**Kick-off: caged ball quadcopter for youth drone soccer**

Our customer is a toy brand that sells online to families and school clubs. It wants a small quadcopter inside an open ball cage, which children fly into each other and through goals. It must be cheap. The brand pays for returns, so parcel damage, bent parts and dead motors matter as much as the purchase price.

Volume is 100,000 a year, in two team colours.

Targets:

- Ball of the 200 mm class; nothing may measure over 220 mm in any direction.
- Ready to fly at no more than 130 g.
- Six minutes of hover on a charge.
- Full-throttle lift of at least 1.4 times its weight.
- A fall of 1.5 m onto a hall floor, on any side, leaves it fit to fly.
- A firm thumb, 30 N, on the power control does no harm.
- The battery stays in place through a 50 g knock.
- If a propeller is blocked, all of them lose power within half a second.
- A child changes the battery by hand, without tools, and cannot connect it the wrong way round. It is charged outside the aircraft.
- Our repair desk changes a motor with a screwdriver and no soldering.
- It holds its height by itself, and players can tell nose from tail across a hall.

It flies indoors, but travels in unheated vans and cars in winter. It must work with our present 2.4 GHz handset. The handset and the charging lead are separate projects.

We make toys and small household goods, with moulding, sheet metal, turning, printing and decorating, electronics assembly and packing in house. Regular suppliers cover castings, extrusions, springs, rubber, textiles, foam, wood, motors and battery packs.

**Design reasoning**

Heights are from the ball's centre, with the nose toward -y.

## What a match asks of the ball

- **Lift.** I size for 120 g. Arms and cage in the wake take about 11% of the thrust, so each rotor hovers at 120 / (4 × 0.89) = 34 gf.
- **Fall.** 0.116 kg × 9.81 × 1.5 m = 1.7 J, arriving at 5.4 m/s.
- **Battery knock.** About 31 g × 50 g = 15 N.
- **Thumb.** 30 N down at the middle of the roof.

## Keeping blades and cage apart

**1. The airframe is fixed in the cage.** A gimbal would keep it level while the ball rolls. At 200 mm only 5.7 mm is left outside the blades, too little for a 3.5 mm ring with 2 mm of running room on each side. At 220 mm, two 3.5 × 3 mm PP rings about 205 mm across add 12 g and the larger cage some 3 g. That makes 131 g, over the limit.

**2. Four 63.5 mm propellers stand on an 85 mm square.** Neighbouring tips clear each other by 85 - 63.5 = 21.5 mm. A 76 mm propeller of the same shape needs torque in proportion to its diameter: 1.85 × 76.2 / 63.5 = 2.2 mN·m in hover, above the small motor's 1.9 rating.

**3. The cage is a football pattern that parts along a zigzag.** Ribs are 3.5 mm wide and 1.2 mm thick. A flat split at the equator puts the joints in the blades' plane. A clip reaches in to radius 89 mm and the blades sweep out to 60.1 + 31.75 = 91.9 mm, so they would strike some of ten evenly spaced clips. The zigzag moves the ten clips to 17.5 mm above and below the centre. Both halves draw straight along the pole.

**4. The lower half ends in a landing ring, 98.6 mm inside.** An inner bead 1.3 mm deep stiffens it. The upper half ends in a pentagon. Only these two pieces change colour between teams.

**5. The cage is PP, an impact copolymer.** It stays ductile in the cold and bends where a brittle plastic would crack. The frame and battery case are of the same grade.

## Hanging four motors on a five-sided ball

**6. Five struts run to the five lower clips.** The arms lie at 45° to the nose and match none of the clips, so straight arm extensions would miss them. A pentagonal brace, 1.7 mm thick, ties the motor pods together and carries the struts. Each strut is 4.8 mm wide. Its 4.4 mm eye fills the clip's two 2.2 mm hollows, so one screw holds both cage halves and the frame.

**7. The airframe is a frame and a top shell.** The frame has deck, battery bay, arm channels and motor cups in one moulding. The ABS shell has canopy, arm covers and motor caps in another. Separate arms would add four joints and loose wires. Here the motor leads run inside the arms.

**8. Each motor is clamped, not glued.** A silicone cushion is squeezed 0.6 mm at about 5 N/mm, which presses the motor against its cap with 3 N. A loop on the cap latches under a barb on the cup. Its legs bend over 7.5 mm to pass 0.35 mm, a strain of 1.5 × 1.0 × 0.35 / 7.5² = 0.9%. Four screws at the arms' roots share the force.

## Lift and charge

**9. Brushed coreless motors, 10 × 20 mm, drive the propellers directly.** Brushless motors would last longer, but four three-phase drives need 24 power transistors against four here.

| Each rotor | Needs | Has |
|---|---|---|
| Hover torque | 1.85 mN·m at 22,000 rpm | 1.9 rated |
| Full-power torque | 1.85 × 55 / 34 = 3.0 mN·m | 3.0 peak |
| Current | 1.7 A | 2.5 A plug |

There is no reducer. The motor's own bushes carry the shaft, and the cap takes the thrust of 55 gf, or 0.54 N.

**10. Two lithium cells in series give 7.4 V and 450 mAh.** One cell would double the current to 3.4 A a motor, over the plug's rating. The pack holds 7.4 × 0.45 = 3.3 Wh. With 80% of it used at 26 W, hover lasts 6.1 minutes.

## A battery that a child can change

**11. The cased battery slides in from the tail, through a window of the cage.** A hatch in the roof would mean reaching past the propellers. The case is about 32.5 × 17.5 mm in section, with 0.2 mm of play a side in a bay that widens toward the tail. Thumb and finger pinch a latch against a tab, and the same grip pulls. A rib in the bay, starting 3 mm inside the mouth, refuses an upturned case.

**12. The cells have room to swell.** At least 1.7 mm stays free above them, and a foam pad holds them down. The leads hang in a slack loop, so stops in the tray take a knock and the leads don't.

## Electronics and wires

**13. One 31 × 59 mm board carries the flight electronics.** It has controller, gyro, barometer, 2.4 GHz radio, power switch and lamps. A foam ring under a hood in the shell shields the barometer from propeller wash. Two blue lights mark the nose and one green the tail. No wire ties the shell to the board.

**14. Each motor lead ends in a keyed plug.** The controller reads each motor's current, holds it under 2.5 A and stops all four after 0.3 s at that limit.

**15. The power button is a tongue cut in the canopy.** Its pin stands on a tact switch, and a post backs the board below.

## Making it at 100,000 a year

- **Cage halves:** injection moulded PP, two-plate moulds without slides.
- **Frame:** injection moulded PP, one slide for the bay and two for its side windows.
- **Top shell:** injection moulded ABS, two slides for the lens holes.
- **Lenses:** injection moulded SAN in blue and green from one mould.
- **Propellers:** injection moulded PP, one mould a hand.
- **Battery tray and lid:** injection moulded PP, welded ultrasonically. The tray's mould has one slide.
- **Cushions:** compression-moulded silicone.
- **Foam ring and cell pad:** die cut from self-adhesive sheet.
- **Warning label:** self-adhesive polyester film, printed and die cut.
- **Board:** four-layer FR-4, reflowed in a panel.
- **Bought:** motors in two hands, cell pack, connectors, switch, LEDs and thread-forming screws.

Where mould halves shut on each other along an edge, that edge generally leans 3°.

## Order of assembly

1. Lay the pack and its receptacle in the tray, stick on the pad and weld the lid.
2. Solder switch, sockets, lamps and blade connector to the board; stick on the foam ring.
3. Drop cushions and motors into the frame and lay the leads in the arms.
4. Screw the board down and plug the motors in.
5. Glue the lenses into the shell and stick the warning label on its roof; snap the shell on and drive four screws from below.
6. Seat the strut eyes on the lower cage's bosses.
7. Press the propellers on, like hands on a diagonal.
8. Add the upper cage; drive five screws from above and five from below.
9. Slide the battery in.

To change a motor, the repair desk takes out the battery, removes the upper cage, pulls off the propellers and lifts the airframe out. It undoes the shell's four screws, prises the four loops off their barbs and pulls one plug.

## Check against the brief

| Target | Verdict |
|---|---|
| Under 220 mm | Met: 197.6 mm wide, 182.5 mm high, 200 mm at most on a slant |
| 130 g | To be worked out again: 116 g as modelled leaves 14 g for the larger cage, stronger ribs, thicker brace and any larger motors and pack |
| Six minutes | To be tested; 6.1 calculated, with almost no margin |
| Lift 1.4 × weight | To be tested; 4 × 55 × 0.89 / 120 = 1.6 at 7.4 V, less as the pack sags |
| 1.5 m fall | Expected to miss, and to be tested; the main risk, as the ribs are expected to pass yield |
| 30 N thumb | Missed: the brace's root is estimated to reach yield |
| 50 g battery knock | To be tested; about 18 MPa estimated at the latch's root, below yield |
| Blocked propeller, 0.5 s | To be tested; set to 0.3 s at the current limit |
| Battery one way round, charged outside | Met: upturned, its slots would lie 2 × (32.2 - 29) = 6.4 mm below the 3 mm high blades, even if forced past the rib; the aircraft has no charging socket |
| Battery changed by a child's hand | To be tested; the grip lies about 40 mm inside the cage, and up to 10 mm deeper in the larger one |
| Motor change with a screwdriver, no soldering | No soldering: met. To be tested: whether loops and propellers survive being prised off |
| Height hold, handset, winter transport | To be tested |
| Nose from tail | To be tested across a hall |
| Two colours | Met: blue is specified, and the second needs only another pigment in the cage halves |
| Cheap | Not costed; parts, moulds and assembly have to be priced before release |
| Few returns | Not shown: the box has yet to be designed and drop-tested with the aircraft in it, and the brushed motors' life to be measured in flight cycles |

Weak spots, and what must change:

- The ribs are estimated to reach 0.6 of yield at 2 m/s on the landing ring, and at only 0.7 m/s sideways. A 5.4 m/s fall therefore takes them past yield and can leave a bend: sideways it comes to 0.6 × 5.4 / 0.7 = 4.6 times yield. Depth alone won't do, as the stress of a fall drops only with its square root, and staying below yield would take 4.6² = 21 times the depth. The cage must grow toward 220 mm, for up to 10 mm more room beside the blades, and get stronger ribs that spring back clear of them without a crack, their section and material to be worked out and drop-tested on every side. The larger ball alone adds some 3 g.
- A bump beside a rotor at about 0.7 m/s can push a rib into the blades. Smaller propellers would clear it but lift less. The larger cage's room and the stiffness of its ribs must therefore be worked out for the speed at which players collide.
- Under 30 N the airframe sinks about 26 mm by estimate. The switch itself needs only 2.6 N. The brace must be thicker; how much has to be worked out with the larger cage's longer struts, and each 0.5 mm adds about 1 g.
- The cage windows are around 50 mm wide or more, so a child's fingers can reach the blades. The current cut-out limits the harm but doesn't prevent contact. The blades must get blunt, rounded edges and tips, and be shown not to cut a dummy finger at full speed. A yellow label of 28 × 25 mm on the canopy, in capitals and small letters of the 2.5 mm size, tells players to keep hands and hair out until the rotors stand still. The box, not designed yet, must carry the same words.

The model still has the weaker ribs. I have yet to model the blunter blades, the larger cage and the thicker brace, and all three hold up release. Weight, lift, motor torque and hover time must then be worked out again: hover reaches the motors' rated 1.9 mN·m at 120 × 1.9 / 1.85 = 123 g, and a heavier ball needs stronger motors and a larger pack.

design.py (build123d, millimetres) builds the pieces and their assembly, and ends with product, the parts list, where each made piece names the folder of its shop programs. Its other words: bodies: what moves as one, the first standing still; joins: how the copies of a body hold; joints: a tree, each at 0 in the pose drawn; after: joints that move first; holds_by: the pair that keeps a setting, or hand, or load; followers: pushed along until they touch; cables: drawn only; order: each copy with the way it comes from, and how far; show: about six seconds of the product at work; comes_out: pulls right out; limbs: a latch, tab or flap that bends as part of its piece; yearly: how many are made in a year; spec: the ratings, loads, sizes and flows of such a product; drives: what moves each axis; balances: it walks, flies, swims or balances. Part 1 of 2:

FILE: design.py
import math
from functools import cache

from build123d import *


# Heights are measured from the centre of the ball. The nose points to -y, and the aircraft's left is +x.
DRAFT = 1
LEAN = math.tan(math.radians(DRAFT))
SHUT_OFF = 3  # the lean of edges along which a mould's halves shut on each other
SHUT_LEAN = math.tan(math.radians(SHUT_OFF))

# Cage: a football of five equal sectors, parted along the zigzag of ribs round its equator
CAGE_R, RIB_T = 100, 1.2
RIB_W, SEAM_RIB_W, RIB_FLARE_MAX = 3.5, 4.7, 2.8
FLANK_LEAN, LOW_FLANK_LEAN = 4, 11  # a rib's flanks draw by more toward the equator
SECTORS, NOSE_TURN = 5, -90
SECTOR = 360 / SECTORS
CROWN_POLAR, PEAK_POLAR, SIDE_POLAR, BASE_POLAR = 20.1, 43.4, 59, 80.1  # the rings of corners, from the pole
SIDE_TURN, BASE_TURN = 22.4, 11.8  # a pentagon's corners, from its middle
SEAM_Z, BELT_R, BELT_DRAFT = 17.5, 98.8, 0.7
BELT_LEAN = math.tan(math.radians(BELT_DRAFT))
BELT_FLAT_R = (BELT_R - RIB_T) * math.cos(math.radians(SECTOR / 4 - BASE_TURN + 1))  # the slanting ribs' inner face
BELT_KNEE_Z = 14  # above it that face leans in further, so that the mould can shut in the windows' corners
RING_IN_R, RING_OUT_R, FOOT_Z = 49.3, 52.8, 86.4
CAGE_TOP_Z = 96.1  # small flats on the crown's ribs take the gates
BEAD_W, BEAD_H = 0.9, 1.3
PAD_R, PAD_Z, PAD_D, PAD_T, DIMPLE_D, DIMPLE_DEPTH = 82.6, 53.6, 5.4, 1.4, 3, 0.5

# Cage clips: each is a lid on one half and a base on the other
CLIP_IN_R, CLIP_L, CLIP_H, CLIP_CORNER, CLIP_WALL = 89, 21.6, 3.2, 5, 1
CLIP_MOUTH_W, CLIP_BACK_R = 15.4, 96.5
CLIP_ROOM = CLIP_H - CLIP_WALL
SCREW_R = 93
COLLAR_D, COLLAR_H, COLLAR_BORE, COLLAR_DEPTH, COLLAR_ROUND = 6.2, 2.1, 4, 1.6, 0.3
CLIP_BOSS_D, CLIP_PILOT_D, CLIP_CLEAR_D = 3.5, 1.35, 1.9
SOCKET_OFFSET, SOCKET_R, SOCKET_D = 5.3, 92.6, 3.2
PIN_D, PIN_IN, PIN_PLAY = 1.4, 2, 0.2
LEAD_IN, SOCKET_LEAD, EYE_LEAD, PILOT_LEAD = 0.3, 0.45, 0.6, 0.15  # chamfers: a pin or boss finds its hole from 0.9 aside
CAGE_SCREW_D, CAGE_SCREW_L = 1.7, 5

# Rotors
ROTOR_SPAN = 85
POD_R = ROTOR_SPAN / math.sqrt(2)
ARM_TURNS = (-45, -135, 135, 45)  # front left, front right, rear right, rear left
MOTOR_D, MOTOR_L, MOTOR_BOSS_D, MOTOR_BOSS_H = 10, 20, 3.6, 1.1  # coreless motor 1020
SHAFT_D, SHAFT_OUT = 1, 5
CAN_WALL, CAN_END, MAGNET_D, MAGNET_L, COIL_T, AIR_GAP = 0.5, 2.5, 7.4, 14, 0.5, 0.15
HUB_Z, HUB_D, HUB_H, HUB_TIP_D, HUB_HOLE_D = -0.5, 6.2, 7.9, 2.6, 1.5
HUB_BORE_D, HUB_GRIP_D, HUB_WEB = 1.1, 0.9, 1  # three flats in the bore bite the shaft, which bottoms on the web
PROP_D = 63.5  # 2.5 inch
PROP_PITCH, BLADE_Z, BLADE_EDGE, BLADE_ANGLE_MAX = 25, 2.3, 0.3, 28
BLADE = [(2, 3.8, 1.5), (5, 5, 1.4), (9, 7.8, 1.2), (14, 9.8, 1.1), (20, 9.8, 1.05), (25, 8.2, 1), (29, 6, 0.9), (PROP_D / 2, 3, 0.8)]  # radius, chord, thickness
PROP_TURNS = (130, 50, 30, 40)

# Top shell
SHELL_WALL, SPLIT_Z = 1.1, -22
INSIDE_ROUND = 0.6  # where the shell's walls meet inside
NOSE_Y, TAIL_Y, NOSE_W, WAIST_W, TAIL_W = -37.7, 35.2, 36.8, 44.4, 37.6
CROWN_Y, CROWN_Z, ROOF_R, RIDGE_W, ROOF_SLOPE, CANOPY_ROUND = 4, -7.4, 640, 14.6, 7, 0.5
ARM_W, ARM_TOP_Z, ARM_ROUND, ARM_BLEND, NECK_BLEND, ARM_ROOT_R, NECK_R = 6.6, -12.5, 2.2, 1.2, 0.8, 20, 50.4
POD_D, POD_SPLIT_Z, CAP_D, CAP_TOP_Z, CAP_ROUND, CAP_PLATE = 14, -15, 13.3, -1, 0.7, 1.1
CAP_BORE_D, CAP_MOUTH_D, CAP_HOLE_D = 11.3, 12, 3.8
SLOT_W, SLOT_Z, SLOT_IN_R = 4.2, -9.8, 4.9
LOOP_W, LOOP_T, LOOP_GAP, LOOP_FLARE, LOOP_TOP_Z, LOOP_WINDOW_W, CATCH_Z = 8.4, 1, 0.4, 0.35, -11.2, 5, -19.8
LOOP_ROOT_Z, LOOP_ROOT_ROUND, LOOP_RELIEF_W = -12.3, 0.5, 10.5  # the cap is notched behind its loop, so that the legs bend over 7.5
SHELL_SCREWS = [(x, y) for x in (-19.2, 19.2) for y in (-13, 13)]  # from below, beside the bay
SHELL_SCREW_L, SHELL_PILOT_DEPTH, BOSS_WEB_W = 5, 6.5, 2.2
BUTTON_D, BUTTON_SLIT, BUTTON_NECK_W, BUTTON_ROOT_Y = 9.8, 0.8, 3.6, 7.4
EMBLEM_D, EMBLEM_W, EMBLEM_H = 6.6, 0.6, 0.15
LABEL_W, LABEL_L, LABEL_T, LABEL_CORNER, LABEL_REAR_Y = 28, 25, 0.15, 2, -8  # the warning, in front of the power button
PUSHER_D, BUTTON_NECK_T = 2, 0.9
LAMP_X, LAMP_Z, LENS_HOLE_D = 10.5, -15.6, 5
LENS_D, LENS_L, LENS_ROUND = 4.8, 3.6, 1.8
LENS_WALL, LENS_FLANGE_D, LENS_FLANGE_T, LENS_SEAT, LENS_PAD_W = 1, 5.8, 1, 2, 7
MOTOR_Z = CAP_TOP_Z - CAP_PLATE

# Frame
FRAME_WALL, PLAY = 0.85, 0.1
DECK_T, LIP_H = 1, 1.4
BAY_FRONT_Y, BAY_REAR_Y, BAY_W, BAY_TOP_Z, BAY_FLOOR_Z = -32.7, TAIL_Y - PLAY, 34.6, -22.4, -42
BAY_TAPER = math.tan(math.radians(0.6))  # the bay widens toward the tail
MOUTH_LEAD = 0.4
KEY_X, KEY_Z, KEY_T, KEY_SETBACK, KEY_PLAY = -13.6, -29, 1.55, 3, 0.5  # a rib on the bay's right wall refuses an upturned battery at the mouth
VENTS, VENT_TOP_Z, VENT_LOW_Z = [(-30.5, -20.5), (-16.5, 17), (21, 31)], -31, -39.3
DECK_WINDOWS, FLOOR_WINDOWS = [(-12, 20, 20), (16.5, 29, 20)], [(-19.5, 19, 24), (6, 18, 24)]  # middle, length, width
GATE_PAD_Y, GATE_PAD_D, GATE_PAD_Z = -6.5, 5, -42.4
CHANNEL_ROOT_R, CHANNEL_TOP_Z, RAMP_R, RAMP_Z = 26.5, -16.5, 43, -27.6
CUP_FOOT_Z, CUP_FOOT_D, CUP_FOOT_ROUND, CUP_WINDOW_W, CUP_WINDOW_Z, CUP_FLOOR_Z, CUP_FLOOR_R = -31.2, 13.4, 0.8, 4.8, -24.2, -28.8, 4
CUP_SEAT_D, CUP_MOUTH_D, SPIGOT_H = 10.12, 10.32, 2.4  # the cup centres the motor's foot and the cap its nose
LEDGE_D, LEDGE_GAP = 9, 0.3  # the motor lands here when its propeller is pressed on or knocked
BARB_W, BARB_HOLD = 4.6, 0.35
OVERTRAVEL = 0.25  # a cap sinks so far past its catch before it meets the cup; the cushion then lifts it against the barb
SHOULDER_Z = POD_SPLIT_Z - OVERTRAVEL
BRACE_R, BRACE_T, BRACE_CORNER = 51.6, 1.7, 7
STRUT_W, STRUT_KNEE_R, STRUT_HEEL_R = 4.8, 71, 64
STRUT_GROOVE_W, EYE_D, TIE_R, TIE_H = 2.6, 6.4, 55, 4.6
STRUT_TOP_Z, STRUT_LOW_Z = CLIP_ROOM - SEAM_Z, -CLIP_ROOM - SEAM_Z
CHANNEL_W = ARM_W - 2 * (SHELL_WALL + PLAY)
CUSHION_D, CUSHION_BORE, CUSHION_SLOT, CUSHION_FLOOR, CUSHION_SQUEEZE = 8.7, 6.6, 2.9, 1.5, 0.6  # silicone of 40 Shore A, 5 N a millimetre
CUSHION_H = MOTOR_Z - MOTOR_L - CUP_FLOOR_Z + CUSHION_SQUEEZE

# Flight board and what stands on it
BOARD_W, BOARD_FRONT_Y, BOARD_REAR_Y, BOARD_T, BOARD_CORNER, BOARD_Z = 31, -32.6, 26.4, 0.8, 3, -19.4
BOARD_TOP_Z = BOARD_Z + BOARD_T
BOARD_SCREWS = [(x, y) for x in (-12.2, 12.2) for y in (-21, 20.6)]
BOARD_BOSS_D, BOARD_PILOT_D, BOARD_HOLE_D, BOARD_SCREW_D, BOARD_SCREW_L = 3, 1.1, 1.6, 1.4, 4
BOARD_PROP_D = 2.4  # the post that backs the board under the switch
MOTOR_SOCKET_R = 16
LAMP_D, LAMP_L, LAMP_FLANGE_D, LAMP_FLANGE_T, LAMP_LEG, LAMP_LEG_T, LAMP_LEG_PITCH, LAMP_HOLE_D = 3, 4.3, 3.8, 1, 2, 0.5, 2.54, 0.9  # T-1 LED, its legs bent down
LAMP_GAP = 0.5  # a lens passes its lamp as the shell goes on
JACK_L, JACK_W, JACK_H, JACK_WALL, JACK_PITCH, JACK_HOLE_D, PLUG_OUT, PLUG_TIGHT = 4.25, 3.2, 4.2, 0.5, 1.25, 0.5, 1.4, 0.04  # Molex PicoBlade, two poles
SWITCH_W, SWITCH_BASE_H, SWITCH_H, PLUNGER_D, SWITCH_TRAVEL = 6, 3.5, 7, 3.5, 0.25  # tact switch 6 x 6 x 7
BAROMETER_AT, FOAM_D, FOAM_HOLE_D, FOAM_T, FOAM_SQUEEZE = (10.2, 0), 10, 4, 3, 0.9
HOOD_D, HOOD_WALL = 7.6, 0.9
ANTENNA_AT, ANTENNA_L, ANTENNA_D = (-13.6, 7), 31, 0.6
WIRE_D, BATTERY_WIRE_D = 0.8, 1.2

# Battery
CASE_WALL, CASE_PLAY, CASE_FRONT_Y, CASE_REAR_Y, NOSE_LEAD, LID_T = 0.9, 0.2, -27.2, 38.4, 1.5, 0.9
TONGUE_H, WELD_H, WELD_SHEAR = 1.6, 0.7, 0.25  # shear joint: the band round the lid's tongue melts into the tray's wall
CASE_INSET = FRAME_WALL + CASE_PLAY
LID_Z = BAY_TOP_Z - CASE_INSET - LID_T - 0.02
LID_PLANE = Plane((0, 0, LID_Z), x_dir=(1, 0, 0), z_dir=(0, -BAY_TAPER, 1))
EAR_W, EAR_T, EAR_Z = 2, 2, -36  # the stops that land on the bay's mouth
PACK_W, PACK_L, PACK_H, PACK_X, PACK_Y, PACK_Z = 25, 40, 13, 1.6, 3.5, -39.3  # two 652540 pouch cells, with 1.8 above them to swell into
PACK_PLAY, RAIL_X, GUIDE_H, GUIDE_LEAD = 0.75, 8.6, 6, 1  # the pocket takes a pack that is 1 mm over in width and length
CELL_PAD_D, CELL_PAD_T = 20, 3
GUARD_W, GUARD_L = 13, 3  # the pack's protection board
LATCH_W, LATCH_SLIT, LATCH_ROOT_Y, LATCH_Y, LATCH_RAMP, LATCH_HOLD = 13.4, 0.8, 22.5, 31.5, 6, 0.7
LATCH_T, LATCH_ROOT_L, LATCH_PLAY, LATCH_LIFT = 1.7, 3, 0.3, 1
GRIP_W, GRIP_END_Y, GRIP_GAP, GRIP_T, GRIP_RIDGES, GRIP_RIDGE_H = 19.4, 50, 4, 1.1, (42, 45, 48), 0.6  # thumb and finger pinch latch and tab together with 3 N, which lifts the barb 1.2, and pull
LATCH_WINDOW_W, LATCH_WINDOW_L = 15, 13.5
BULKHEAD_Y, BULKHEAD_GAP = PACK_Y + PACK_L / 2 + PACK_PLAY + GUIDE_LEAD, 1  # it bridges the latch, and keeps what is poked in under the tab off the cells
BLADE_POST_W, BLADE_POST_T, BLADE_POST_Y, BLADE_POST_Z = 9, 3.6, -29.8, -32.4  # two-pole blade connector
CONTACT_PITCH, CONTACT_T, CONTACT_H, CONTACT_L, CONTACT_Z, CONTACT_LEG_D, CONTACT_HOLE_D = 4, 0.5, 3, 4.4, -29, 1, 1.3
RECEPTACLE_W, RECEPTACLE_L, RECEPTACLE_H, RECEPTACLE_RIM, RECEPTACLE_LEAD = 8, 6, 6, 0.8, 0.5


def toward(polar, turn):
    """The unit vector at that angle from the pole and that turn about it."""
    return Vector(0, 0, 1).rotate(Axis.Y, polar).rotate(Axis.Z, turn)


def post(d, z0, z1, draft=DRAFT):
    """A round post or hole from z0 to z1, d across at z0 and narrowing toward z1."""
    high, foot = abs(z1 - z0), Plane((0, 0, z0), x_dir=(1, 0, 0), z_dir=(0, 0, z1 - z0))
    return Solid.make_cone(d / 2, d / 2 - high * math.tan(math.radians(draft)), high, foot) if draft else Solid.make_cylinder(d / 2, high, foot)


def block(x0, x1, y0, y1, z0, z1, draft=DRAFT):
    """A block or pocket from z0 to z1, of these sizes at z0 and narrowing toward z1."""
    with BuildPart() as solid:
        with BuildSketch(Plane(((x0 + x1) / 2, (y0 + y1) / 2, z0), x_dir=(1, 0, 0), z_dir=(0, 0, z1 - z0))):
            Rectangle(abs(x1 - x0), abs(y1 - y0))
        extrude(amount=abs(z1 - z0), taper=draft)
    return solid.part


def turned(profile):
    """The solid that this outline of radii and heights sweeps about z."""
    with BuildPart() as solid:
        with BuildSketch(Plane.XZ):
            Polygon(*profile, align=None)
        revolve(axis=Axis.Z)
    return solid.part


def peg(d, z0, z1, lead=LEAD_IN):
    """A post whose end at z1 is chamfered."""
    neck = z1 - math.copysign(lead, z1 - z0)
    radius = d / 2 - abs(neck - z0) * LEAN
    return turned([(0, z0), (d / 2, z0), (radius, neck), (radius - lead, z1), (0, z1)])


def mouthed(d, z0, z1, lead, draft=DRAFT):
    """A hole whose mouth at z0 is chamfered."""
    neck = z0 + math.copysign(lead, z1 - z0)
    end = d / 2 - abs(z1 - neck) * math.tan(math.radians(draft))
    return turned([(0, z0), (d / 2 + lead, z0), (d / 2, neck), (end, z1), (0, z1)])


def across(y, x0, x1, z0, z1, lean=0):
    """An outline across y; its sides lean in from z1 to z0."""
    step = math.copysign((z1 - z0) * lean, x1 - x0)
    return Wire.make_polygon([(x0 + step, y, z0), (x1 - step, y, z0), (x1, y, z1), (x0, y, z1)])


def web(profile, width, z0, z1, draft=DRAFT):
    """A rib along x with this side view, that wide at z0 and narrowing toward z1."""
    xs = [x for x, _ in profile]
    with BuildPart() as solid:
        with BuildSketch(Plane.XZ):
            Polygon(*profile, align=None)
        extrude(amount=width, both=True)
        add(block(min(xs) - 1, max(xs) + 1, -width / 2, width / 2, z0, z1, draft), mode=Mode.INTERSECT)
    return solid.part


def arch(width, low, top, radius):
    """A section that stands on low, leans in by the draft and is rounded on top."""
    half = width / 2 - (top - low) * LEAN
    with BuildSketch() as section:
        Polygon((-width / 2, low), (width / 2, low), (half, top), (-half, top), align=None)
        fillet(section.vertices().group_by(Axis.Y)[-1], radius)
    return section.sketch


def beam(section, x0, x1):
    """That section drawn along x."""
    with BuildPart() as solid:
        with BuildSketch(Plane.YZ.offset(x0)):
            add(section)
        extrude(amount=x1 - x0)
    return solid.part


def ball(radius, low):
    """The cap of a ball above the height low."""
    with BuildPart() as cap:
        with BuildSketch(Plane.XZ):
            Circle(radius)
            with Locations((0, low)):
                Rectangle(2 * radius, 2 * radius, align=Align.MIN, mode=Mode.INTERSECT)
        revolve(axis=Axis.Z)
    return cap.part


# ---------------------------------------------------------------- cage


@cache
def globe(inset):
    """The cage's outside, less inset: a ball with a drafted belt, which is flat under the ten slanting ribs."""
    radius, half = BELT_R - inset, SECTOR / 2
    rim = lambda turn: toward(90, turn) * radius
    with BuildPart() as solid:
        with BuildSketch():
            with BuildLine():
                for turn in (k * half for k in range(2 * SECTORS)):
                    ThreePointArc(rim(turn - BASE_TURN + 1), rim(turn), rim(turn + BASE_TURN - 1))
                    Line(rim(turn + BASE_TURN - 1), rim(turn + half - BASE_TURN + 1))
            make_face()
        extrude(amount=CAGE_R, taper=BELT_DRAFT)
        mirror(about=Plane.XY)
        add(ball(CAGE_R - inset, -2 * SEAM_Z), mode=Mode.INTERSECT)
    return solid.part


@cache
def cage_room():
    """The inside of a cage half."""
    low = -2 * SEAM_Z
    with BuildPart() as room:
        with BuildSketch(Plane.XY.offset(low)):
            RegularPolygon(BELT_FLAT_R - BELT_KNEE_Z * BELT_LEAN + (BELT_KNEE_Z - low) * SHUT_LEAN, 2 * SECTORS, major_radius=False)
        extrude(amount=CAGE_R - low, taper=SHUT_OFF)
        add(globe(RIB_T), mode=Mode.INTERSECT)
    return room.part


def cell(corners, insets, way=1, deep=RIB_T, lean=FLANK_LEAN):
    """The opening between the ribs that join these corners, each rib reaching its inset into it.
    The ribs' flanks lean, to that depth under the ball, until they draw toward the pole (way 1) or away from it (way -1)."""
    middle, edges = sum(corners, Vector()).normalized(), list(zip(corners, corners[1:] + corners[:1]))
    normals = [a.cross(b).normalized() for a, b in edges]
    normals = [n if n.dot(middle) > 0 else -n for n in normals]

    def outline(depth):
        radius = CAGE_R - depth

        def reach(k, at):
            flare = min(RIB_T * max(lean * LEAN - way * normals[k].Z, 0) / max(at.Z, LEAN), RIB_FLARE_MAX)
            return insets[k] + way * flare * depth / RIB_T

        def corner(k):
            m, n, at = normals[k - 1], normals[k], corners[k]
            a, b, c = reach(k - 1, at), reach(k, at), m.dot(n)
            aside = (m * (a - b * c) + n * (b - a * c)) / (1 - c * c)
            return aside + at * math.sqrt(radius**2 - aside.length**2)

        points, arcs = [corner(k) for k in range(len(corners))], []
        for k, (a, b) in enumerate(zip(points, points[1:] + points[:1])):
            at = (a + b - normals[k] * (a + b).dot(normals[k])).normalized()
            arcs.append(Edge.make_three_point_arc(a, normals[k] * reach(k, at) + at * math.sqrt(radius**2 - reach(k, at) ** 2), b))
        return Wire(arcs), points

    (outer, outer_points), (inner, inner_points) = outline(-PLAY), outline(deep + PLAY)
    flat = lambda points, far: Wire.make_polygon([p * (far / p.dot(middle)) for p in points])
    return Solid.make_loft([flat(inner_points, 0.8 * CAGE_R), inner, outer, flat(outer_points, 1.05 * CAGE_R)], ruled=True)


def crown_cell(inset):
    return cell([toward(CROWN_POLAR, k * SECTOR) for k in range(SECTORS)], [inset] * SECTORS, way=-1)


def valley(top, grow=0, reach=1.1 * CAGE_R):
    """The notch about +x in a half's rim that takes a lobe of the other half."""
    normal = toward(BASE_POLAR, BASE_TURN).cross(toward(180 - BASE_POLAR, SECTOR / 2 - BASE_TURN)).normalized()
    normal, low = normal if normal.Y > 0 else -normal, -SEAM_Z - 1
    width = lambda x, z: (grow - normal.X * x - normal.Z * z) / normal.Y
    ends = [Wire.make_polygon([(x, -width(x, low), low), (x, width(x, low), low), (x, width(x, top), top), (x, -width(x, top), top)]) for x in (0.8 * CAGE_R, reach)]
    return Solid.make_loft(ends, ruled=True)


def clip_room(seam):
    """The hollow of half a clip, open toward the middle of the ball and toward the seam."""
    return block(CLIP_IN_R - 3, CLIP_BACK_R, -CLIP_MOUTH_W / 2, CLIP_MOUTH_W / 2, seam, seam + CLIP_ROOM)


def half_clip(seam, taper):
    """A shallow box on the rib about +x, standing on the seam."""
    with BuildPart() as box:
        with BuildSketch(Plane.XY.offset(seam)) as plan:
            with Locations((CLIP_IN_R, 0)):
                Rectangle(CAGE_R - CLIP_IN_R, CLIP_L, align=(Align.MIN, Align.CENTER))
            fillet(plan.vertices().group_by(Axis.X)[0], CLIP_CORNER)
        extrude(amount=CLIP_H, taper=taper)
        add(globe(RIB_T / 2).rotate(Axis.Z, 180), mode=Mode.INTERSECT)
        add(clip_room(seam), mode=Mode.SUBTRACT)
    return box.part


@cache
def clip_lid():
    """The half clip on a lobe: a collar for the screw's head, and two locating pins."""
    top, ceiling = CLIP_H - SEAM_Z, CLIP_ROOM - SEAM_Z
    with BuildPart() as lid:
        add(half_clip(-SEAM_Z, DRAFT))
        with Locations((SCREW_R, 0)):
            add(post(COLLAR_D, top, top + COLLAR_H))
            fillet(lid.edges().group_by(Axis.Z)[-1], COLLAR_ROUND)
            add(post(COLLAR_BORE, top + COLLAR_H, top + COLLAR_H - COLLAR_DEPTH), mode=Mode.SUBTRACT)
            add(post(CLIP_CLEAR_D, ceiling, top + COLLAR_H, 0), mode=Mode.SUBTRACT)
        with Locations((SOCKET_R, -SOCKET_OFFSET), (SOCKET_R, SOCKET_OFFSET)):
            add(peg(PIN_D, ceiling, -SEAM_Z - PIN_IN))
    return lid.part


@cache
def clip_base():
    """The half clip in a valley: the screw's boss, and two sockets for the lid's pins."""
    ceiling = SEAM_Z + CLIP_ROOM
    with BuildPart() as base:
        add(half_clip(SEAM_Z, -DRAFT))
        with Locations((SCREW_R, 0)):
            add(peg(CLIP_BOSS_D, ceiling, SEAM_Z - CLIP_ROOM))
            add(mouthed(CLIP_PILOT_D, SEAM_Z - CLIP_ROOM, ceiling, PILOT_LEAD, 0), mode=Mode.SUBTRACT)
        with Locations((SOCKET_R, -SOCKET_OFFSET), (SOCKET_R, SOCKET_OFFSET)):
            add(post(SOCKET_D, ceiling, SEAM_Z))
            add(mouthed(PIN_D + PIN_PLAY, SEAM_Z, ceiling, SOCKET_LEAD), mode=Mode.SUBTRACT)
    return base.part


def landing_bead():
    """The stiffening bead inside the landing ring and the five ribs that lead to it."""
    middle, peak, low = (RING_IN_R + RING_OUT_R) / 2, CAGE_R * toward(PEAK_POLAR, 0).X - RIB_W / 2, 0.75 * FOOT_Z
    ring_half, fin_w = BEAD_W / 2 + 4 * LEAN, BEAD_W + 30 * LEAN
    with BuildPart() as bead:
        add(turned([(middle - ring_half, FOOT_Z), (middle + ring_half, FOOT_Z), (middle + ring_half - 8 * LEAN, FOOT_Z - 8), (middle - ring_half + 8 * LEAN, FOOT_Z - 8)]))
        with PolarLocations(0, SECTORS):
            add(block(middle, peak, -fin_w / 2, fin_w / 2, FOOT_Z, low))
        add(ball(CAGE_R - RIB_T / 2, 0).rotate(Axis.Z, SECTOR / 2), mode=Mode.INTERSECT)
        add(ball(CAGE_R - RIB_T - BEAD_H, 0).rotate(Axis.Z, SECTOR / 2), mode=Mode.SUBTRACT)
    return bead.part


def cage_half(landing):
    """A half of the cage, pole up, with a valley about +x. It ends in a pentagon or in the landing ring."""
    rib, half = RIB_W / 2, SECTOR / 2
    pair = lambda polar, turn: (toward(polar, -turn), toward(polar, turn))
    side, base = pair(SIDE_POLAR, SIDE_TURN), pair(BASE_POLAR, BASE_TURN)
    crown, peak, brow = pair(CROWN_POLAR, half), pair(PEAK_POLAR, half), pair(SIDE_POLAR, half - SIDE_TURN)
    waist, chin = pair(BASE_POLAR, half - BASE_TURN), pair(180 - BASE_POLAR, BASE_TURN)
    pentagon = cell([toward(PEAK_POLAR, 0), side[0], *base, side[1]], [rib, rib, 0, rib, rib]).split(Plane.XY.offset(SEAM_Z + CLIP_H))
    low_hexagon = cell([brow[0], waist[0], *chin, waist[1], brow[1]], [rib, SEAM_RIB_W, 0, SEAM_RIB_W, rib, rib], deep=2 * RIB_T, lean=LOW_FLANK_LEAN).split(Plane.XY.offset(CLIP_H - SEAM_Z))
    high_hexagon = cell([crown[0], peak[0], *brow, peak[1], crown[1]], [rib] * 6)
    if landing:
        high_hexagon = high_hexagon.cut(post(2 * RING_OUT_R, FOOT_Z - 4, CAGE_R + 10).rotate(Axis.Z, 180))
    with BuildPart() as cage:
        add(globe(0))
        split(bisect_by=Plane.XY.offset(-SEAM_Z))
        add(cage_room(), mode=Mode.SUBTRACT)
        split(bisect_by=Plane.XY.offset(FOOT_Z if landing else CAGE_TOP_Z), keep=Keep.BOTTOM)
        if landing:
            add(post(2 * RING_IN_R, FOOT_Z - 4, FOOT_Z), mode=Mode.SUBTRACT)
        else:
            add(crown_cell(rib), mode=Mode.SUBTRACT)
        with PolarLocations(0, SECTORS):
            add(pentagon, mode=Mode.SUBTRACT)
            add(valley(SEAM_Z), mode=Mode.SUBTRACT)
        with PolarLocations(0, SECTORS, half):
            add(high_hexagon, mode=Mode.SUBTRACT)
            add(low_hexagon, mode=Mode.SUBTRACT)
        if landing:
            add(landing_bead())
        with PolarLocations(0, SECTORS):
            add(clip_base())
        with PolarLocations(0, SECTORS, half):
            add(clip_lid())
        with PolarLocations(PAD_R, SECTORS, half):
            add(post(PAD_D, PAD_Z, PAD_Z - PAD_T))
            add(post(DIMPLE_D, PAD_Z + 2, PAD_Z - DIMPLE_DEPTH), mode=Mode.SUBTRACT)
    return cage.part


def make_upper_cage():
    return cage_half(landing=False)


def make_lower_cage():
    return cage_half(landing=True)


# ---------------------------------------------------------------- top shell


def arms():
    return PolarLocations(0, len(ARM_TURNS), ARM_TURNS[0])


def pods():
    return PolarLocations(POD_R, len(ARM_TURNS), ARM_TURNS[0])


def body_plan(inset=0):
    """The outline of canopy and deck at their seam."""
    middle = (NOSE_Y + TAIL_Y) / 2
    with BuildSketch() as plan:
        with BuildLine():
            Line((-NOSE_W / 2, NOSE_Y), (NOSE_W / 2, NOSE_Y))
            ThreePointArc((NOSE_W / 2, NOSE_Y), (WAIST_W / 2, middle), (TAIL_W / 2, TAIL_Y))
            Line((TAIL_W / 2, TAIL_Y), (-TAIL_W / 2, TAIL_Y))
            ThreePointArc((-TAIL_W / 2, TAIL_Y), (-WAIST_W / 2, middle), (-NOSE_W / 2, NOSE_Y))
        make_face()
        if inset:
            offset(amount=-inset, kind=Kind.INTERSECTION)
    return plan.sketch


@cache
def roof(inset=0):
    """All that lies under the canopy's roof: a flat ridge and two sloping facets, arched from nose to tail."""
    top, slope, swing = CROWN_Z - inset, math.tan(math.radians(ROOF_SLOPE)), 5
    half = [(RIDGE_W / 2, top), (WAIST_W, top - (WAIST_W - RIDGE_W / 2) * slope), (WAIST_W, 2 * SPLIT_Z)]
    hinge = Axis((0, CROWN_Y, CROWN_Z - ROOF_R), (1, 0, 0))
    with BuildPart() as solid:
        with BuildSketch(Plane.XZ.offset(-CROWN_Y), mode=Mode.PRIVATE) as section:
            Polygon(*half, *[(-x, z) for x, z in half[::-1]], align=None)
        revolve(section.sketch.face().rotate(hinge, -swing), hinge, 2 * swing)
    return solid.part


@cache
def canopy(inset=0, radius=CANOPY_ROUND):
    """The canopy's outside, less inset, with its edges rounded to that radius."""
    with BuildPart() as solid:
        with BuildSketch(Plane.XY.offset(SPLIT_Z)):
            add(body_plan(inset))
        extrude(amount=-SPLIT_Z, taper=DRAFT)
        add(roof(inset), mode=Mode.INTERSECT)
        if radius:
            walls = solid.faces().filter_by(lambda face: abs(face.normal_at().Z) < 2 * LEAN)
            fillet({edge for edge in walls.edges() if (edge @ 0.5).Z > SPLIT_Z + PLAY}, radius)
    return solid.part


def arm(inset, end):
    return beam(arch(ARM_W - 2 * inset, SPLIT_Z, ARM_TOP_Z - inset, ARM_ROUND - inset), ARM_ROOT_R, end)


def cap_slot():
    """One of the four slots that cool a motor; it runs out through the top of the cap."""
    with BuildPart() as slot:
        add(beam(arch(SLOT_W + 0.2, 0, -SLOT_Z, SLOT_W / 2 - 0.2), 0, POD_D).rotate(Axis.X, 180))
        add(block(SLOT_IN_R, 2 * POD_D, -POD_D, POD_D, 0, 2 * SLOT_Z, SHUT_OFF), mode=Mode.INTERSECT)
    return slot.part


def loop_room(shrink=0):
    """All that lies inside a loop, up to the rounded root of its legs."""
    root, mouth = LOOP_ROOT_Z - shrink, SPLIT_Z + 2 * LEAD_IN
    inner = lambda z: POD_D / 2 + LOOP_GAP - shrink - (z - CATCH_Z) * SHUT_LEAN
    with BuildPart() as room:
        with BuildSketch(Plane.XZ) as section:
            Polygon((0, SPLIT_Z), (inner(mouth) + LEAD_IN, SPLIT_Z), (inner(mouth), mouth), (inner(root), root), (0, root), align=None)
            fillet(section.vertices().group_by(Axis.Y)[-1].sort_by(Axis.X)[-1], LOOP_ROOT_ROUND)
        revolve(axis=Axis.Z)
    return room.part.rotate(Axis.Z, 180)


def loop_relief(shrink=0):
    """The notch in a cap's wall behind its loop; shrunk, the tongue of the cup that fills it."""
    half = LOOP_RELIEF_W / 2 - shrink / 2
    return loop_room(shrink) & block(0, POD_D, -half, half, SPLIT_Z, 0, SHUT_OFF)


def latch_loop():
    """The loop that hangs from a cap and latches under the barb of its cup."""
    outer, root = POD_D / 2 + LOOP_GAP + LOOP_T, CAP_MOUTH_D / 2 + 0.4
    with BuildPart() as loop:
        add(turned([(root, LOOP_TOP_Z + 1), (outer - LOOP_FLARE, LOOP_TOP_Z - 1), (outer, SPLIT_Z), (root, SPLIT_Z)]).rotate(Axis.Z, 180))
        add(block(0, POD_D, -LOOP_W / 2, LOOP_W / 2, SPLIT_Z, 0), mode=Mode.INTERSECT)
        add(block(0, POD_D, -LOOP_WINDOW_W / 2, LOOP_WINDOW_W / 2, CATCH_Z, 0, -DRAFT), mode=Mode.SUBTRACT)
    return loop.part


def motor_cap():
    with BuildPart() as cap:
        add(turned([(0, POD_SPLIT_Z), (POD_D / 2, POD_SPLIT_Z), (CAP_D / 2, CAP_TOP_Z), (0, CAP_TOP_Z)]).rotate(Axis.Z, 45))
        fillet(cap.edges().group_by(Axis.Z)[-1], CAP_ROUND)
        add(latch_loop())
        add(loop_relief(), mode=Mode.SUBTRACT)
    return cap.part


def cap_bore():
    with BuildPart() as bore:
        with BuildSketch(Plane.XZ) as section:
            Polygon((0, POD_SPLIT_Z), (CAP_MOUTH_D / 2, POD_SPLIT_Z), (CAP_BORE_D / 2, MOTOR_Z), (CAP_HOLE_D / 2, MOTOR_Z), (CAP_HOLE_D / 2, CAP_TOP_Z), (0, CAP_TOP_Z), align=None)
            fillet(section.vertices().group_by(Axis.Y)[1].sort_by(Axis.X)[-1], INSIDE_ROUND)
        revolve(axis=Axis.Z)
    return bore.part.rotate(Axis.Z, 45)


def neck_relief():
    """What an arm gives up for the neck and cup of the frame."""
    return block(NECK_R - 2 * PLAY, POD_R + 1, -ARM_W, ARM_W, SPLIT_Z, POD_SPLIT_Z, SHUT_OFF)


def button_slit():
    """The slit that frees the power button, which hangs on a neck toward the tail."""
    with BuildPart() as slit:
        with BuildSketch(Plane.XY.offset(CROWN_Z - 2 * SHELL_WALL)):
            Circle(BUTTON_D / 2 + BUTTON_SLIT)
            Rectangle(BUTTON_NECK_W + 2 * BUTTON_SLIT, BUTTON_ROOT_Y, align=(Align.CENTER, Align.MIN))
            Circle(BUTTON_D / 2, mode=Mode.SUBTRACT)
            Rectangle(BUTTON_NECK_W, BUTTON_ROOT_Y, align=(Align.CENTER, Align.MIN), mode=Mode.SUBTRACT)
        extrude(amount=3 * SHELL_WALL)
    return slit.part


def lens_seats():
    """Where each lens's flange bears, its axis pointing out: two in the nose, one in the tail."""
    nose = [Location((side * LAMP_X, NOSE_Y + LENS_SEAT, LAMP_Z), (90, 0, 0)) for side in (1, -1)]
    return [*nose, Location((0, TAIL_Y - LENS_SEAT, LAMP_Z), (-90, 0, 0))]


def lens_pads():
    """A pad inside the wall behind each lens hole, running up to the roof."""
    low, wall = LAMP_Z - LENS_PAD_W / 2, SHELL_WALL / 2
    with BuildPart() as pads:
        for seat in lens_seats():
            x, y, _ = seat.position
            out = math.copysign(LENS_SEAT - wall, y)
            add(block(x - LENS_PAD_W / 2, x + LENS_PAD_W / 2, y + math.copysign(LENS_PAD_W / 2 * LEAN, y), y + out, low, CROWN_Z, -DRAFT))
        add(canopy(wall, 0), mode=Mode.INTERSECT)
    return pads.part


def shell_posts():
    """Four screw bosses along the walls, and the hood that shuts the foam ring over the barometer"""
    rim = BOARD_TOP_Z + FOAM_T - FOAM_SQUEEZE
    with BuildPart() as posts:
        for x, y in SHELL_SCREWS:
            add(block(x, math.copysign(WAIST_W, x), y - BOSS_WEB_W / 2, y + BOSS_WEB_W / 2, SPLIT_Z, CROWN_Z, -DRAFT / 2))
        with Locations(*SHELL_SCREWS):
            add(post(BOARD_BOSS_D, SPLIT_Z, CROWN_Z, -DRAFT / 2))
            add(mouthed(BOARD_PILOT_D, SPLIT_Z, SPLIT_Z + SHELL_PILOT_DEPTH, PILOT_LEAD, 0), mode=Mode.SUBTRACT)
        with Locations(BAROMETER_AT):
            add(post(HOOD_D, rim, CROWN_Z, -DRAFT / 2))
            add(post(HOOD_D - 2 * HOOD_WALL, rim, CROWN_Z, DRAFT / 2), mode=Mode.SUBTRACT)
        add(canopy(SHELL_WALL / 2, 0), mode=Mode.INTERSECT)
    return posts.part


@cache
def shell_arm():
    """An arm along +x, blended into its motor's cap."""
    with BuildPart() as limb:
        add(arm(0, POD_R))
        add(neck_relief(), mode=Mode.SUBTRACT)
        with Locations((POD_R, 0)):
            add(motor_cap())
        neck = [e for e in limb.edges() if POD_SPLIT_Z + PLAY < (e @ 0.5).Z < ARM_TOP_Z + PLAY and POD_R - POD_D / 2 < (e @ 0.5).X < POD_R - POD_D / 4]
        fillet(neck, NECK_BLEND)
        with Locations((POD_R, 0)):
            add(cap_bore(), mode=Mode.SUBTRACT)
            with PolarLocations(0, 4):
                add(cap_slot(), mode=Mode.SUBTRACT)
    return limb.part


def make_top_shell():
    with BuildPart() as shell:
        add(canopy())
        with arms():
            add(shell_arm())
        aside = lambda point: abs(abs(point.X) - abs(point.Y)) / math.sqrt(2)
        roots = [e for e in shell.edges() if SPLIT_Z + PLAY < (e @ 0.5).Z < ARM_TOP_Z + PLAY and aside(e @ 0.5) < ARM_W / 2 and abs((e @ 0.5).X) < WAIST_W / 2]
        fillet(roots, ARM_BLEND)
        add(canopy(SHELL_WALL, INSIDE_ROUND), mode=Mode.SUBTRACT)
        with arms():
            add(arm(SHELL_WALL, POD_R - POD_D / 2 - PLAY), mode=Mode.SUBTRACT)
        # power button, its moulded sign and the pin that reaches the switch
        add(button_slit(), mode=Mode.SUBTRACT)
        relief = (BUTTON_NECK_W + BUTTON_SLIT) / 2
        add(block(-relief, relief, BUTTON_D / 2 - 1, BUTTON_ROOT_Y, CROWN_Z - 2 * SHELL_WALL, CROWN_Z - BUTTON_NECK_T, 0), mode=Mode.SUBTRACT)
        with BuildSketch(Plane.XY.offset(CROWN_Z - SHELL_WALL / 2)):
            Circle(EMBLEM_D / 2)
            Circle(EMBLEM_D / 2 - EMBLEM_W, mode=Mode.SUBTRACT)
            Rectangle(4 * EMBLEM_W, EMBLEM_D, align=(Align.CENTER, Align.MAX), mode=Mode.SUBTRACT)
            with Locations((0, -EMBLEM_D / 6)):
                Rectangle(EMBLEM_W, 2 * EMBLEM_D / 3)
        extrude(amount=SHELL_WALL / 2 + EMBLEM_H)
        add(post(PUSHER_D, CROWN_Z - SHELL_WALL / 2, BOARD_TOP_Z + SWITCH_H))
        add(shell_posts())
        # lens holes
        add(lens_pads())
        with Locations(*lens_seats()):
            add(post(LENS_HOLE_D, 2 * LENS_SEAT, -1, 0), mode=Mode.SUBTRACT)
    return shell.part


def make_warning_label():
    """A printed film that follows the canopy's roof."""
    with BuildPart() as label:
        add(block(-LABEL_W / 2, LABEL_W / 2, LABEL_REAR_Y - LABEL_L, LABEL_REAR_Y, CROWN_Z - 4, CROWN_Z + 1, 0))
        fillet(label.edges().filter_by(Axis.Z), LABEL_CORNER)
        add(roof(-LABEL_T), mode=Mode.INTERSECT)
        add(roof(), mode=Mode.SUBTRACT)
    return label.part


def lens_hollow():
    with BuildPart() as hollow:
        add(post(LENS_D - 2 * LENS_WALL, -LENS_FLANGE_T, LENS_L - LENS_WALL))
        fillet(hollow.edges().group_by(Axis.Z)[-1], LENS_ROUND - LENS_WALL)
    return hollow.part


def make_lens():
    """A tinted dome in the shell, lit by a lamp on the board behind it."""
    with BuildPart() as lens:
        add(post(LENS_D, 0, LENS_L))
        fillet(lens.edges().group_by(Axis.Z)[-1], LENS_ROUND)
        add(post(LENS_FLANGE_D, -LENS_FLANGE_T, 0))
        add(lens_hollow(), mode=Mode.SUBTRACT)
    return lens.part


# ---------------------------------------------------------------- frame


def bay(inset, front, rear):
    """The battery bay's outside, less inset all round, between two stations."""
    half = lambda y: BAY_W / 2 + y * BAY_TAPER - inset
    top, low = lambda y: BAY_TOP_Z + y * BAY_TAPER - inset, lambda y: BAY_FLOOR_Z - y * BAY_TAPER + inset
    with BuildPart() as solid:
        with BuildSketch(Plane.XY.offset(SPLIT_Z).rotated((180, 0, 0))):
            Polygon((half(front), -front), (-half(front), -front), (-half(rear), -rear), (half(rear), -rear), align=None)
        extrude(amount=-SPLIT_Z, taper=DRAFT)
        with BuildSketch(Plane.YZ):
            Polygon(*[(y, z(y)) for y, z in ((front - 1, low), (rear + 1, low), (rear + 1, top), (front - 1, top))], align=None)
        extrude(amount=BAY_W, both=True, mode=Mode.INTERSECT)
    return solid.part


def key():
    """The rib along the bay's right wall."""
    section = lambda y: across(y, -BAY_W, KEY_X - y * BAY_TAPER, KEY_Z - KEY_T + y * BAY_TAPER, KEY_Z - y * BAY_TAPER)
    return Solid.make_loft([section(BAY_FRONT_Y), section(BAY_REAR_Y - KEY_SETBACK)], ruled=True)


def tunnel():
    """The room in the bay, with its chamfered mouth."""
    def section(y, grow):
        top, low = BAY_TOP_Z + y * BAY_TAPER - FRAME_WALL + grow, BAY_FLOOR_Z - y * BAY_TAPER + FRAME_WALL - grow
        half = BAY_W / 2 + y * BAY_TAPER - FRAME_WALL - (SPLIT_Z - top) * LEAN + grow
        return across(y, -half, half, low, top, LEAN)

    with BuildPart() as room:
        add(bay(FRAME_WALL, BAY_FRONT_Y + FRAME_WALL, TAIL_Y + 1))
        add(Solid.make_loft([section(BAY_REAR_Y - 2 * MOUTH_LEAD, -MOUTH_LEAD), section(BAY_REAR_Y + MOUTH_LEAD, 2 * MOUTH_LEAD)], ruled=True))
        add(key(), mode=Mode.SUBTRACT)
    return room.part


def vents(side, reach):
    """The windows in one side of the bay."""
    with BuildPart() as tool:
        with BuildSketch(Plane.YZ.offset(side * (BAY_W / 2 - 2))):
            for front, rear in VENTS:
                with Locations(((front + rear) / 2, (VENT_TOP_Z + VENT_LOW_Z) / 2)):
                    RectangleRounded(rear - front, VENT_TOP_Z - VENT_LOW_Z, 0.6)
        extrude(amount=side * reach)
    return tool.part


def deck_windows():
    """The deck's openings: one for the blade connector, two that save weight."""
    low, post_front = SPLIT_Z - 3, BLADE_POST_Y - BLADE_POST_T / 2
    opening = block(-BLADE_POST_W / 2 - 0.4, BLADE_POST_W / 2 + 0.4, post_front - PLAY, post_front + BLADE_POST_T + CONTACT_L + 0.5, SPLIT_Z + 0.2, low)
    return [opening, *(block(-w / 2, w / 2, y - l / 2, y + l / 2, SPLIT_Z + 0.2, low) for y, l, w in DECK_WINDOWS)]


def floor_windows():
    """The floor's openings: two that save weight, one for the battery's latch and a fingertip."""
    latch = (LATCH_Y + LATCH_PLAY - LATCH_WINDOW_L / 2, LATCH_WINDOW_L, LATCH_WINDOW_W)
    return [block(-w / 2, w / 2, y - l / 2, y + l / 2, BAY_FLOOR_Z - 1, BAY_FLOOR_Z + 2) for y, l, w in (*FLOOR_WINDOWS, latch)]


def brace():
    """The pentagon that ties the pods together and carries the struts."""
    with BuildPart() as ring:
        with BuildSketch(mode=Mode.PRIVATE) as plan:
            RegularPolygon(BRACE_R, SECTORS, major_radius=False, rotation=-NOSE_TURN)
            fillet(plan.vertices(), BRACE_CORNER)
        path = plan.sketch.face().outer_wire()
        start = path.edges().filter_by(GeomType.LINE).sort_by(Axis.Y)[0]
        with BuildSketch(Plane.YZ.shift_origin((0, -BRACE_R, 0)).offset((start @ 0).X)):
            add(arch(BRACE_T, SPLIT_Z, SHOULDER_Z, BRACE_T / 3))
        sweep(path=path)
    return ring.part


def strut_underside(start=BRACE_R, end=SCREW_R):
    return [(start, SPLIT_Z), (STRUT_HEEL_R, SPLIT_Z), (STRUT_KNEE_R, STRUT_LOW_Z), (end, STRUT_LOW_Z)]


def strut_groove():
    return beam(arch(STRUT_GROOVE_W, SPLIT_Z, STRUT_TOP_Z - 1.2, STRUT_GROOVE_W / 3), BRACE_R + BRACE_T, SCREW_R - EYE_D / 2 - 1)


def eye_bore():
    return mouthed(CLIP_BOSS_D + 2 * PLAY, STRUT_LOW_Z, STRUT_TOP_Z, EYE_LEAD)


@cache
def strut():
    """A strut along +x, hollow underneath, with the eye that a clip clamps."""
    with BuildPart() as rod:
        add(beam(arch(STRUT_W, SPLIT_Z, STRUT_TOP_Z - PLAY, STRUT_W / 2 - 0.4), BRACE_R, SCREW_R))
        add(web([*strut_underside(), (SCREW_R, 0), (BRACE_R, 0)], 2 * STRUT_W, SPLIT_Z, 0), mode=Mode.INTERSECT)
        add(strut_groove(), mode=Mode.SUBTRACT)
        with Locations((SCREW_R, 0)):
            add(post(EYE_D, STRUT_LOW_Z, STRUT_TOP_Z))
            add(eye_bore(), mode=Mode.SUBTRACT)
    return rod.part


def cup_window():
    """One of three windows under a motor, open downward."""
    foot = CUP_FLOOR_R - (CUP_WINDOW_Z - CUP_FOOT_Z) * SHUT_LEAN
    return web([(foot, CUP_FOOT_Z), (POD_D, CUP_FOOT_Z), (POD_D, CUP_WINDOW_Z), (CUP_FLOOR_R, CUP_WINDOW_Z)], CUP_WINDOW_W + 0.2, CUP_FOOT_Z, CUP_WINDOW_Z)


def cup_bore():
    seat, mouth, top, low = CUP_SEAT_D / 2, CUP_MOUTH_D / 2, POD_SPLIT_Z + SPIGOT_H, MOTOR_Z - MOTOR_L - LEDGE_GAP
    return turned([(0, top), (mouth, top), (seat, low), (LEDGE_D / 2, low), (LEDGE_D / 2 - 0.12, CUP_FLOOR_Z), (0, CUP_FLOOR_Z)]).rotate(Axis.Z, 180)

def motor_cup():
    """A motor's cup, with the spigot that enters the cap and the barb for its loop."""
    spigot, tip, radius = CAP_MOUTH_D / 2 - PLAY, POD_D / 2 + LOOP_GAP + BARB_HOLD, POD_D / 2
    shrink = (CAP_MOUTH_D - CAP_BORE_D) / 2 * SPIGOT_H / (MOTOR_Z - POD_SPLIT_Z)
    under, top, ramp = CUP_FLOOR_Z - DECK_T, POD_SPLIT_Z + SPIGOT_H, LOOP_ROOT_Z - 3 * LOOP_ROOT_ROUND
    with BuildPart() as barb:
        add(turned([(spigot, ramp), (radius - 0.3, ramp), (tip, CATCH_Z + 0.6), (tip, CATCH_Z), (spigot, CATCH_Z)]).rotate(Axis.Z, 180))
        add(block(0, POD_D, -BARB_W / 2, BARB_W / 2, CATCH_Z, 0), mode=Mode.INTERSECT)
    with BuildPart() as cup:
        with BuildSketch(Plane.XZ.rotated((0, 0, 180))) as section:
            Polygon((0, top), (spigot - shrink - LEAD_IN, top), (spigot - shrink, top - LEAD_IN), (spigot, SHOULDER_Z), (radius - (SHOULDER_Z - SPLIT_Z) * LEAN, SHOULDER_Z), (radius, SPLIT_Z),
                    (CUP_FOOT_D / 2, CUP_FOOT_Z), (MOTOR_D / 2 + 0.3, CUP_FOOT_Z), (MOTOR_D / 2, under), (0, under), align=None)
            fillet(section.vertices().group_by(Axis.Y)[0].sort_by(Axis.X)[-1], CUP_FOOT_ROUND)
        revolve(axis=Axis.Z)
        add(loop_relief(LOOP_ROOT_Z - top).split(Plane.XY.offset(SHOULDER_Z)))
        add(barb.part)
    return cup.part


def wire_way():
    """The groove along an arm, down its ramp and through the wall of the cup."""
    end, floor = POD_R - MOTOR_D / 2 + 1, SPLIT_Z + DECK_T
    return web([(CHANNEL_ROOT_R - 1, floor), (RAMP_R, floor), (end - 1.6, RAMP_Z + DECK_T), (end, RAMP_Z + DECK_T), (end, LOOP_ROOT_Z), (CHANNEL_ROOT_R - 1, LOOP_ROOT_Z)],
               CHANNEL_W - 2 * FRAME_WALL + 0.1, LOOP_ROOT_Z, CUP_FOOT_Z)


@cache
def frame_arm():
    """An arm's channel, its neck and the ramp under it, along +x."""
    end, neck_top = POD_R - MOTOR_D / 2 - 0.6, NECK_R + (SHOULDER_Z - SPLIT_Z) * SHUT_LEAN
    with BuildPart() as channel:
        add(block(CHANNEL_ROOT_R, end, -CHANNEL_W / 2, CHANNEL_W / 2, SPLIT_Z, CHANNEL_TOP_Z))
        add(web([(NECK_R, SPLIT_Z), (end + 1, SPLIT_Z), (end + 1, SHOULDER_Z), (neck_top, SHOULDER_Z)], ARM_W, SPLIT_Z, SHOULDER_Z))
        add(web([(RAMP_R, -SPLIT_Z), (end, -SPLIT_Z), (end, -RAMP_Z)], CHANNEL_W, -SPLIT_Z, -CUP_FOOT_Z).rotate(Axis.X, 180))
        with Locations((POD_R, 0)):
            add(motor_cup())
    return channel.part


def make_frame():
    with BuildPart() as frame:
        # deck, with a lip inside the canopy that gives way to the shell's bosses
        with BuildSketch(Plane.XY.offset(SPLIT_Z)) as deck:
            add(body_plan())
            fillet(deck.vertices(), CANOPY_ROUND)
            with Locations(*SHELL_SCREWS):
                Circle(BOARD_HOLE_D / 2, mode=Mode.SUBTRACT)
        extrude(amount=-DECK_T)
        with BuildPart():
            with BuildSketch(Plane.XY.offset(SPLIT_Z)) as lip:
                add(body_plan(SHELL_WALL + PLAY))
                fillet(lip.vertices(), INSIDE_ROUND)
            chamfer(extrude(amount=LIP_H).edges().group_by(Axis.Z)[-1], LEAD_IN)
            with BuildSketch(Plane.XY.offset(SPLIT_Z)):
                add(body_plan(SHELL_WALL + PLAY + FRAME_WALL))
                with Locations(*SHELL_SCREWS):
                    Rectangle(2 * BOARD_BOSS_D, BOARD_BOSS_D + 1)
            extrude(amount=LIP_H, mode=Mode.SUBTRACT)
        # battery bay, open at the tail
        add(bay(0, BAY_FRONT_Y, BAY_REAR_Y))
        add(tunnel(), mode=Mode.SUBTRACT)
        for side in (-1, 1):
            add(vents(side, 6), mode=Mode.SUBTRACT)
        add([*deck_windows(), *floor_windows()], mode=Mode.SUBTRACT)
        with Locations((0, GATE_PAD_Y)):
            add(post(GATE_PAD_D, BAY_FLOOR_Z + FRAME_WALL / 2, GATE_PAD_Z))
        with Locations(*BOARD_SCREWS):
            add(post(BOARD_BOSS_D, SPLIT_Z, BOARD_Z))
            add(mouthed(BOARD_PILOT_D, BOARD_Z, SPLIT_Z - 2 * DECK_T, PILOT_LEAD, 0), mode=Mode.SUBTRACT)
        add(post(BOARD_PROP_D, SPLIT_Z, BOARD_Z))
        # brace, struts and arms
        add(brace())
        with PolarLocations(0, SECTORS, NOSE_TURN):
            add(strut())
        for side in (-1, 1):  # the two rear struts graze the rear cups, and are tied to them
            tie = block(TIE_R, STRUT_HEEL_R - PLAY, side * (STRUT_W / 2 - 0.5), side * (STRUT_W + 0.2), SPLIT_Z, SPLIT_Z + TIE_H)
            add(tie.rotate(Axis.Z, NOSE_TURN - side * 2 * SECTOR))
        with arms():
            add(frame_arm())
            add(wire_way(), mode=Mode.SUBTRACT)
        with pods():
            add(cup_bore(), mode=Mode.SUBTRACT)
            with PolarLocations(0, 3, -90, 270):
                add(cup_window(), mode=Mode.SUBTRACT)
    return frame.part


def cushion_hollow():
    return post(CUSHION_BORE, CUSHION_H, CUSHION_FLOOR).fuse(block(-CUSHION_D, 0, -CUSHION_SLOT / 2, CUSHION_SLOT / 2, CUSHION_H, CUSHION_FLOOR, SHUT_OFF))


def make_motor_cushion():
    """A slotted rubber cup that presses the motor against its cap and lets the leads out"""
    with BuildPart() as cushion:
        add(post(CUSHION_D, CUSHION_H, 0))
        add(cushion_hollow(), mode=Mode.SUBTRACT)
    return cushion.part


# ---------------------------------------------------------------- rotors


def blade_plane(radius, hand):
    """The plane of a blade's section: x along the chord toward the leading edge, y toward the upper face."""
    angle = math.radians(min(math.degrees(math.atan(PROP_PITCH / (2 * math.pi * radius))), BLADE_ANGLE_MAX))
    return Plane((radius, 0, BLADE_Z), x_dir=(0, hand * math.cos(angle), math.sin(angle)), z_dir=(hand, 0, 0))


def propeller(hand):
    """Two flat-bottomed blades on a domed hub; hand 1 turns anticlockwise, seen from above."""
    with BuildPart() as blade:
        for radius, chord, thick in BLADE:
            with BuildSketch(blade_plane(radius, hand)):
                with BuildLine():
                    c, e = chord / 2, BLADE_EDGE / 2
                    Polyline((-c, e), (-c, -e), (c, -e), (c, e))
                    Spline((c, e), (0.3 * c, thick - e), (-c, e))
                make_face()
        loft()
    with BuildPart() as prop:
        with BuildSketch(Plane.YZ):
            with BuildLine():
                shoulder, depth = (HUB_D / 2 - 0.05, HUB_H / 2 + 0.3), CAP_TOP_Z + SHAFT_OUT - HUB_Z
                Polyline((HUB_TIP_D / 2, HUB_H), (HUB_HOLE_D / 2, HUB_H), (HUB_HOLE_D / 2 - 0.05, depth + HUB_WEB), (0, depth + HUB_WEB), (0, 2 * LEAD_IN),
                         (HUB_GRIP_D / 2 - PLAY, 2 * LEAD_IN), (HUB_BORE_D / 2 + LEAD_IN, 0), (HUB_D / 2, 0), (HUB_D / 2, BLADE_Z), shoulder)
                TangentArc(shoulder, (HUB_TIP_D / 2, HUB_H), tangent=(-LEAN, 1))
            make_face()
        revolve(axis=Axis.Z)
        with BuildSketch():
            Circle(HUB_BORE_D / 2)
            RegularPolygon(HUB_GRIP_D / 2, 3, major_radius=False, mode=Mode.INTERSECT)
        extrude(amount=depth, mode=Mode.SUBTRACT)
        with PolarLocations(0, 2):
            add(blade.part)
    return prop.part


def make_clockwise_propeller():
    return propeller(-1)


def make_anticlockwise_propeller():
    return propeller(1)


def make_motor():
    """The can with its front bush, the magnet that hangs from it and the brush cap."""
    bush, inside, foot = SHAFT_D / 2 + 0.02, MOTOR_D / 2 - CAN_WALL, CAN_END - MOTOR_L
    with BuildPart() as motor:
        add(turned([(bush, MOTOR_BOSS_H), (MOTOR_BOSS_D / 2, MOTOR_BOSS_H), (MOTOR_BOSS_D / 2, 0), (MOTOR_D / 2, 0), (MOTOR_D / 2, -MOTOR_L), (0, -MOTOR_L), (0, foot), (inside, foot),
                    (inside, -CAN_WALL), (MAGNET_D / 2, -CAN_WALL), (MAGNET_D / 2, -MAGNET_L), (bush, -MAGNET_L)]))
        chamfer(motor.edges().filter_by(GeomType.CIRCLE).group_by(SortBy.RADIUS)[-1], LEAD_IN)
    return motor.part


def make_motor_rotor():
    """The shaft with the hollow winding that turns round the magnet."""
    tip, coil, foot, disc = MOTOR_BOSS_H + SHAFT_OUT, MAGNET_D / 2 + AIR_GAP, CAN_END - MOTOR_L, -MAGNET_L - AIR_GAP / 3
    with BuildPart() as rotor:
        add(turned([(0, tip), (SHAFT_D / 2, tip), (SHAFT_D / 2, disc), (coil, disc), (coil, -2 * CAN_WALL), (coil + COIL_T, -2 * CAN_WALL), (coil + COIL_T, disc - 1), (SHAFT_D, disc - 1), (SHAFT_D, foot + 0.02), (0, foot + 0.02)]))
        chamfer(rotor.edges().group_by(Axis.Z)[-1], 0.15)
    return rotor.part


# ---------------------------------------------------------------- electrics


def socket_places():
    """The four motors' sockets on the board. Each is turned so that its pin 1, the plus, lies toward the board's side."""
    return [Rot(0, 0, turn) * Pos(MOTOR_SOCKET_R, 0) * Rot(0, 0, key) for turn, key in zip(ARM_TURNS, (-90, 90) * 2)]


def lamp_places():
    """Where each lamp's legs enter the board, behind its lens."""
    back = LENS_FLANGE_T + LAMP_GAP + LAMP_L + LAMP_FLANGE_T + LAMP_LEG
    return [Pos(seat.position.X, seat.position.Y) * Rot(0, 0, 180 * (seat.position.Y < 0)) * Pos(0, -back) for seat in lens_seats()]


def make_flight_board():
    with BuildPart() as board:
        with BuildSketch() as outline:
            with Locations((0, BOARD_FRONT_Y)):
                Rectangle(BOARD_W, BOARD_REAR_Y - BOARD_FRONT_Y, align=(Align.CENTER, Align.MIN))
            fillet(outline.vertices(), BOARD_CORNER)
            with Locations(*BOARD_SCREWS):
                Circle(BOARD_HOLE_D / 2, mode=Mode.SUBTRACT)
            with Locations(*socket_places()), GridLocations(JACK_PITCH, 0, 2, 1):
                Circle(JACK_HOLE_D / 2, mode=Mode.SUBTRACT)
            with Locations(*lamp_places()), GridLocations(LAMP_LEG_PITCH, 0, 2, 1):
                Circle(LAMP_HOLE_D / 2, mode=Mode.SUBTRACT)
            with Locations((0, BLADE_POST_Y)), GridLocations(CONTACT_PITCH, 0, 2, 1):
                Circle(CONTACT_HOLE_D / 2, mode=Mode.SUBTRACT)
            with Locations(ANTENNA_AT):
                Circle(ANTENNA_D / 2 + PLAY, mode=Mode.SUBTRACT)
        extrude(amount=BOARD_T)
    return board.part
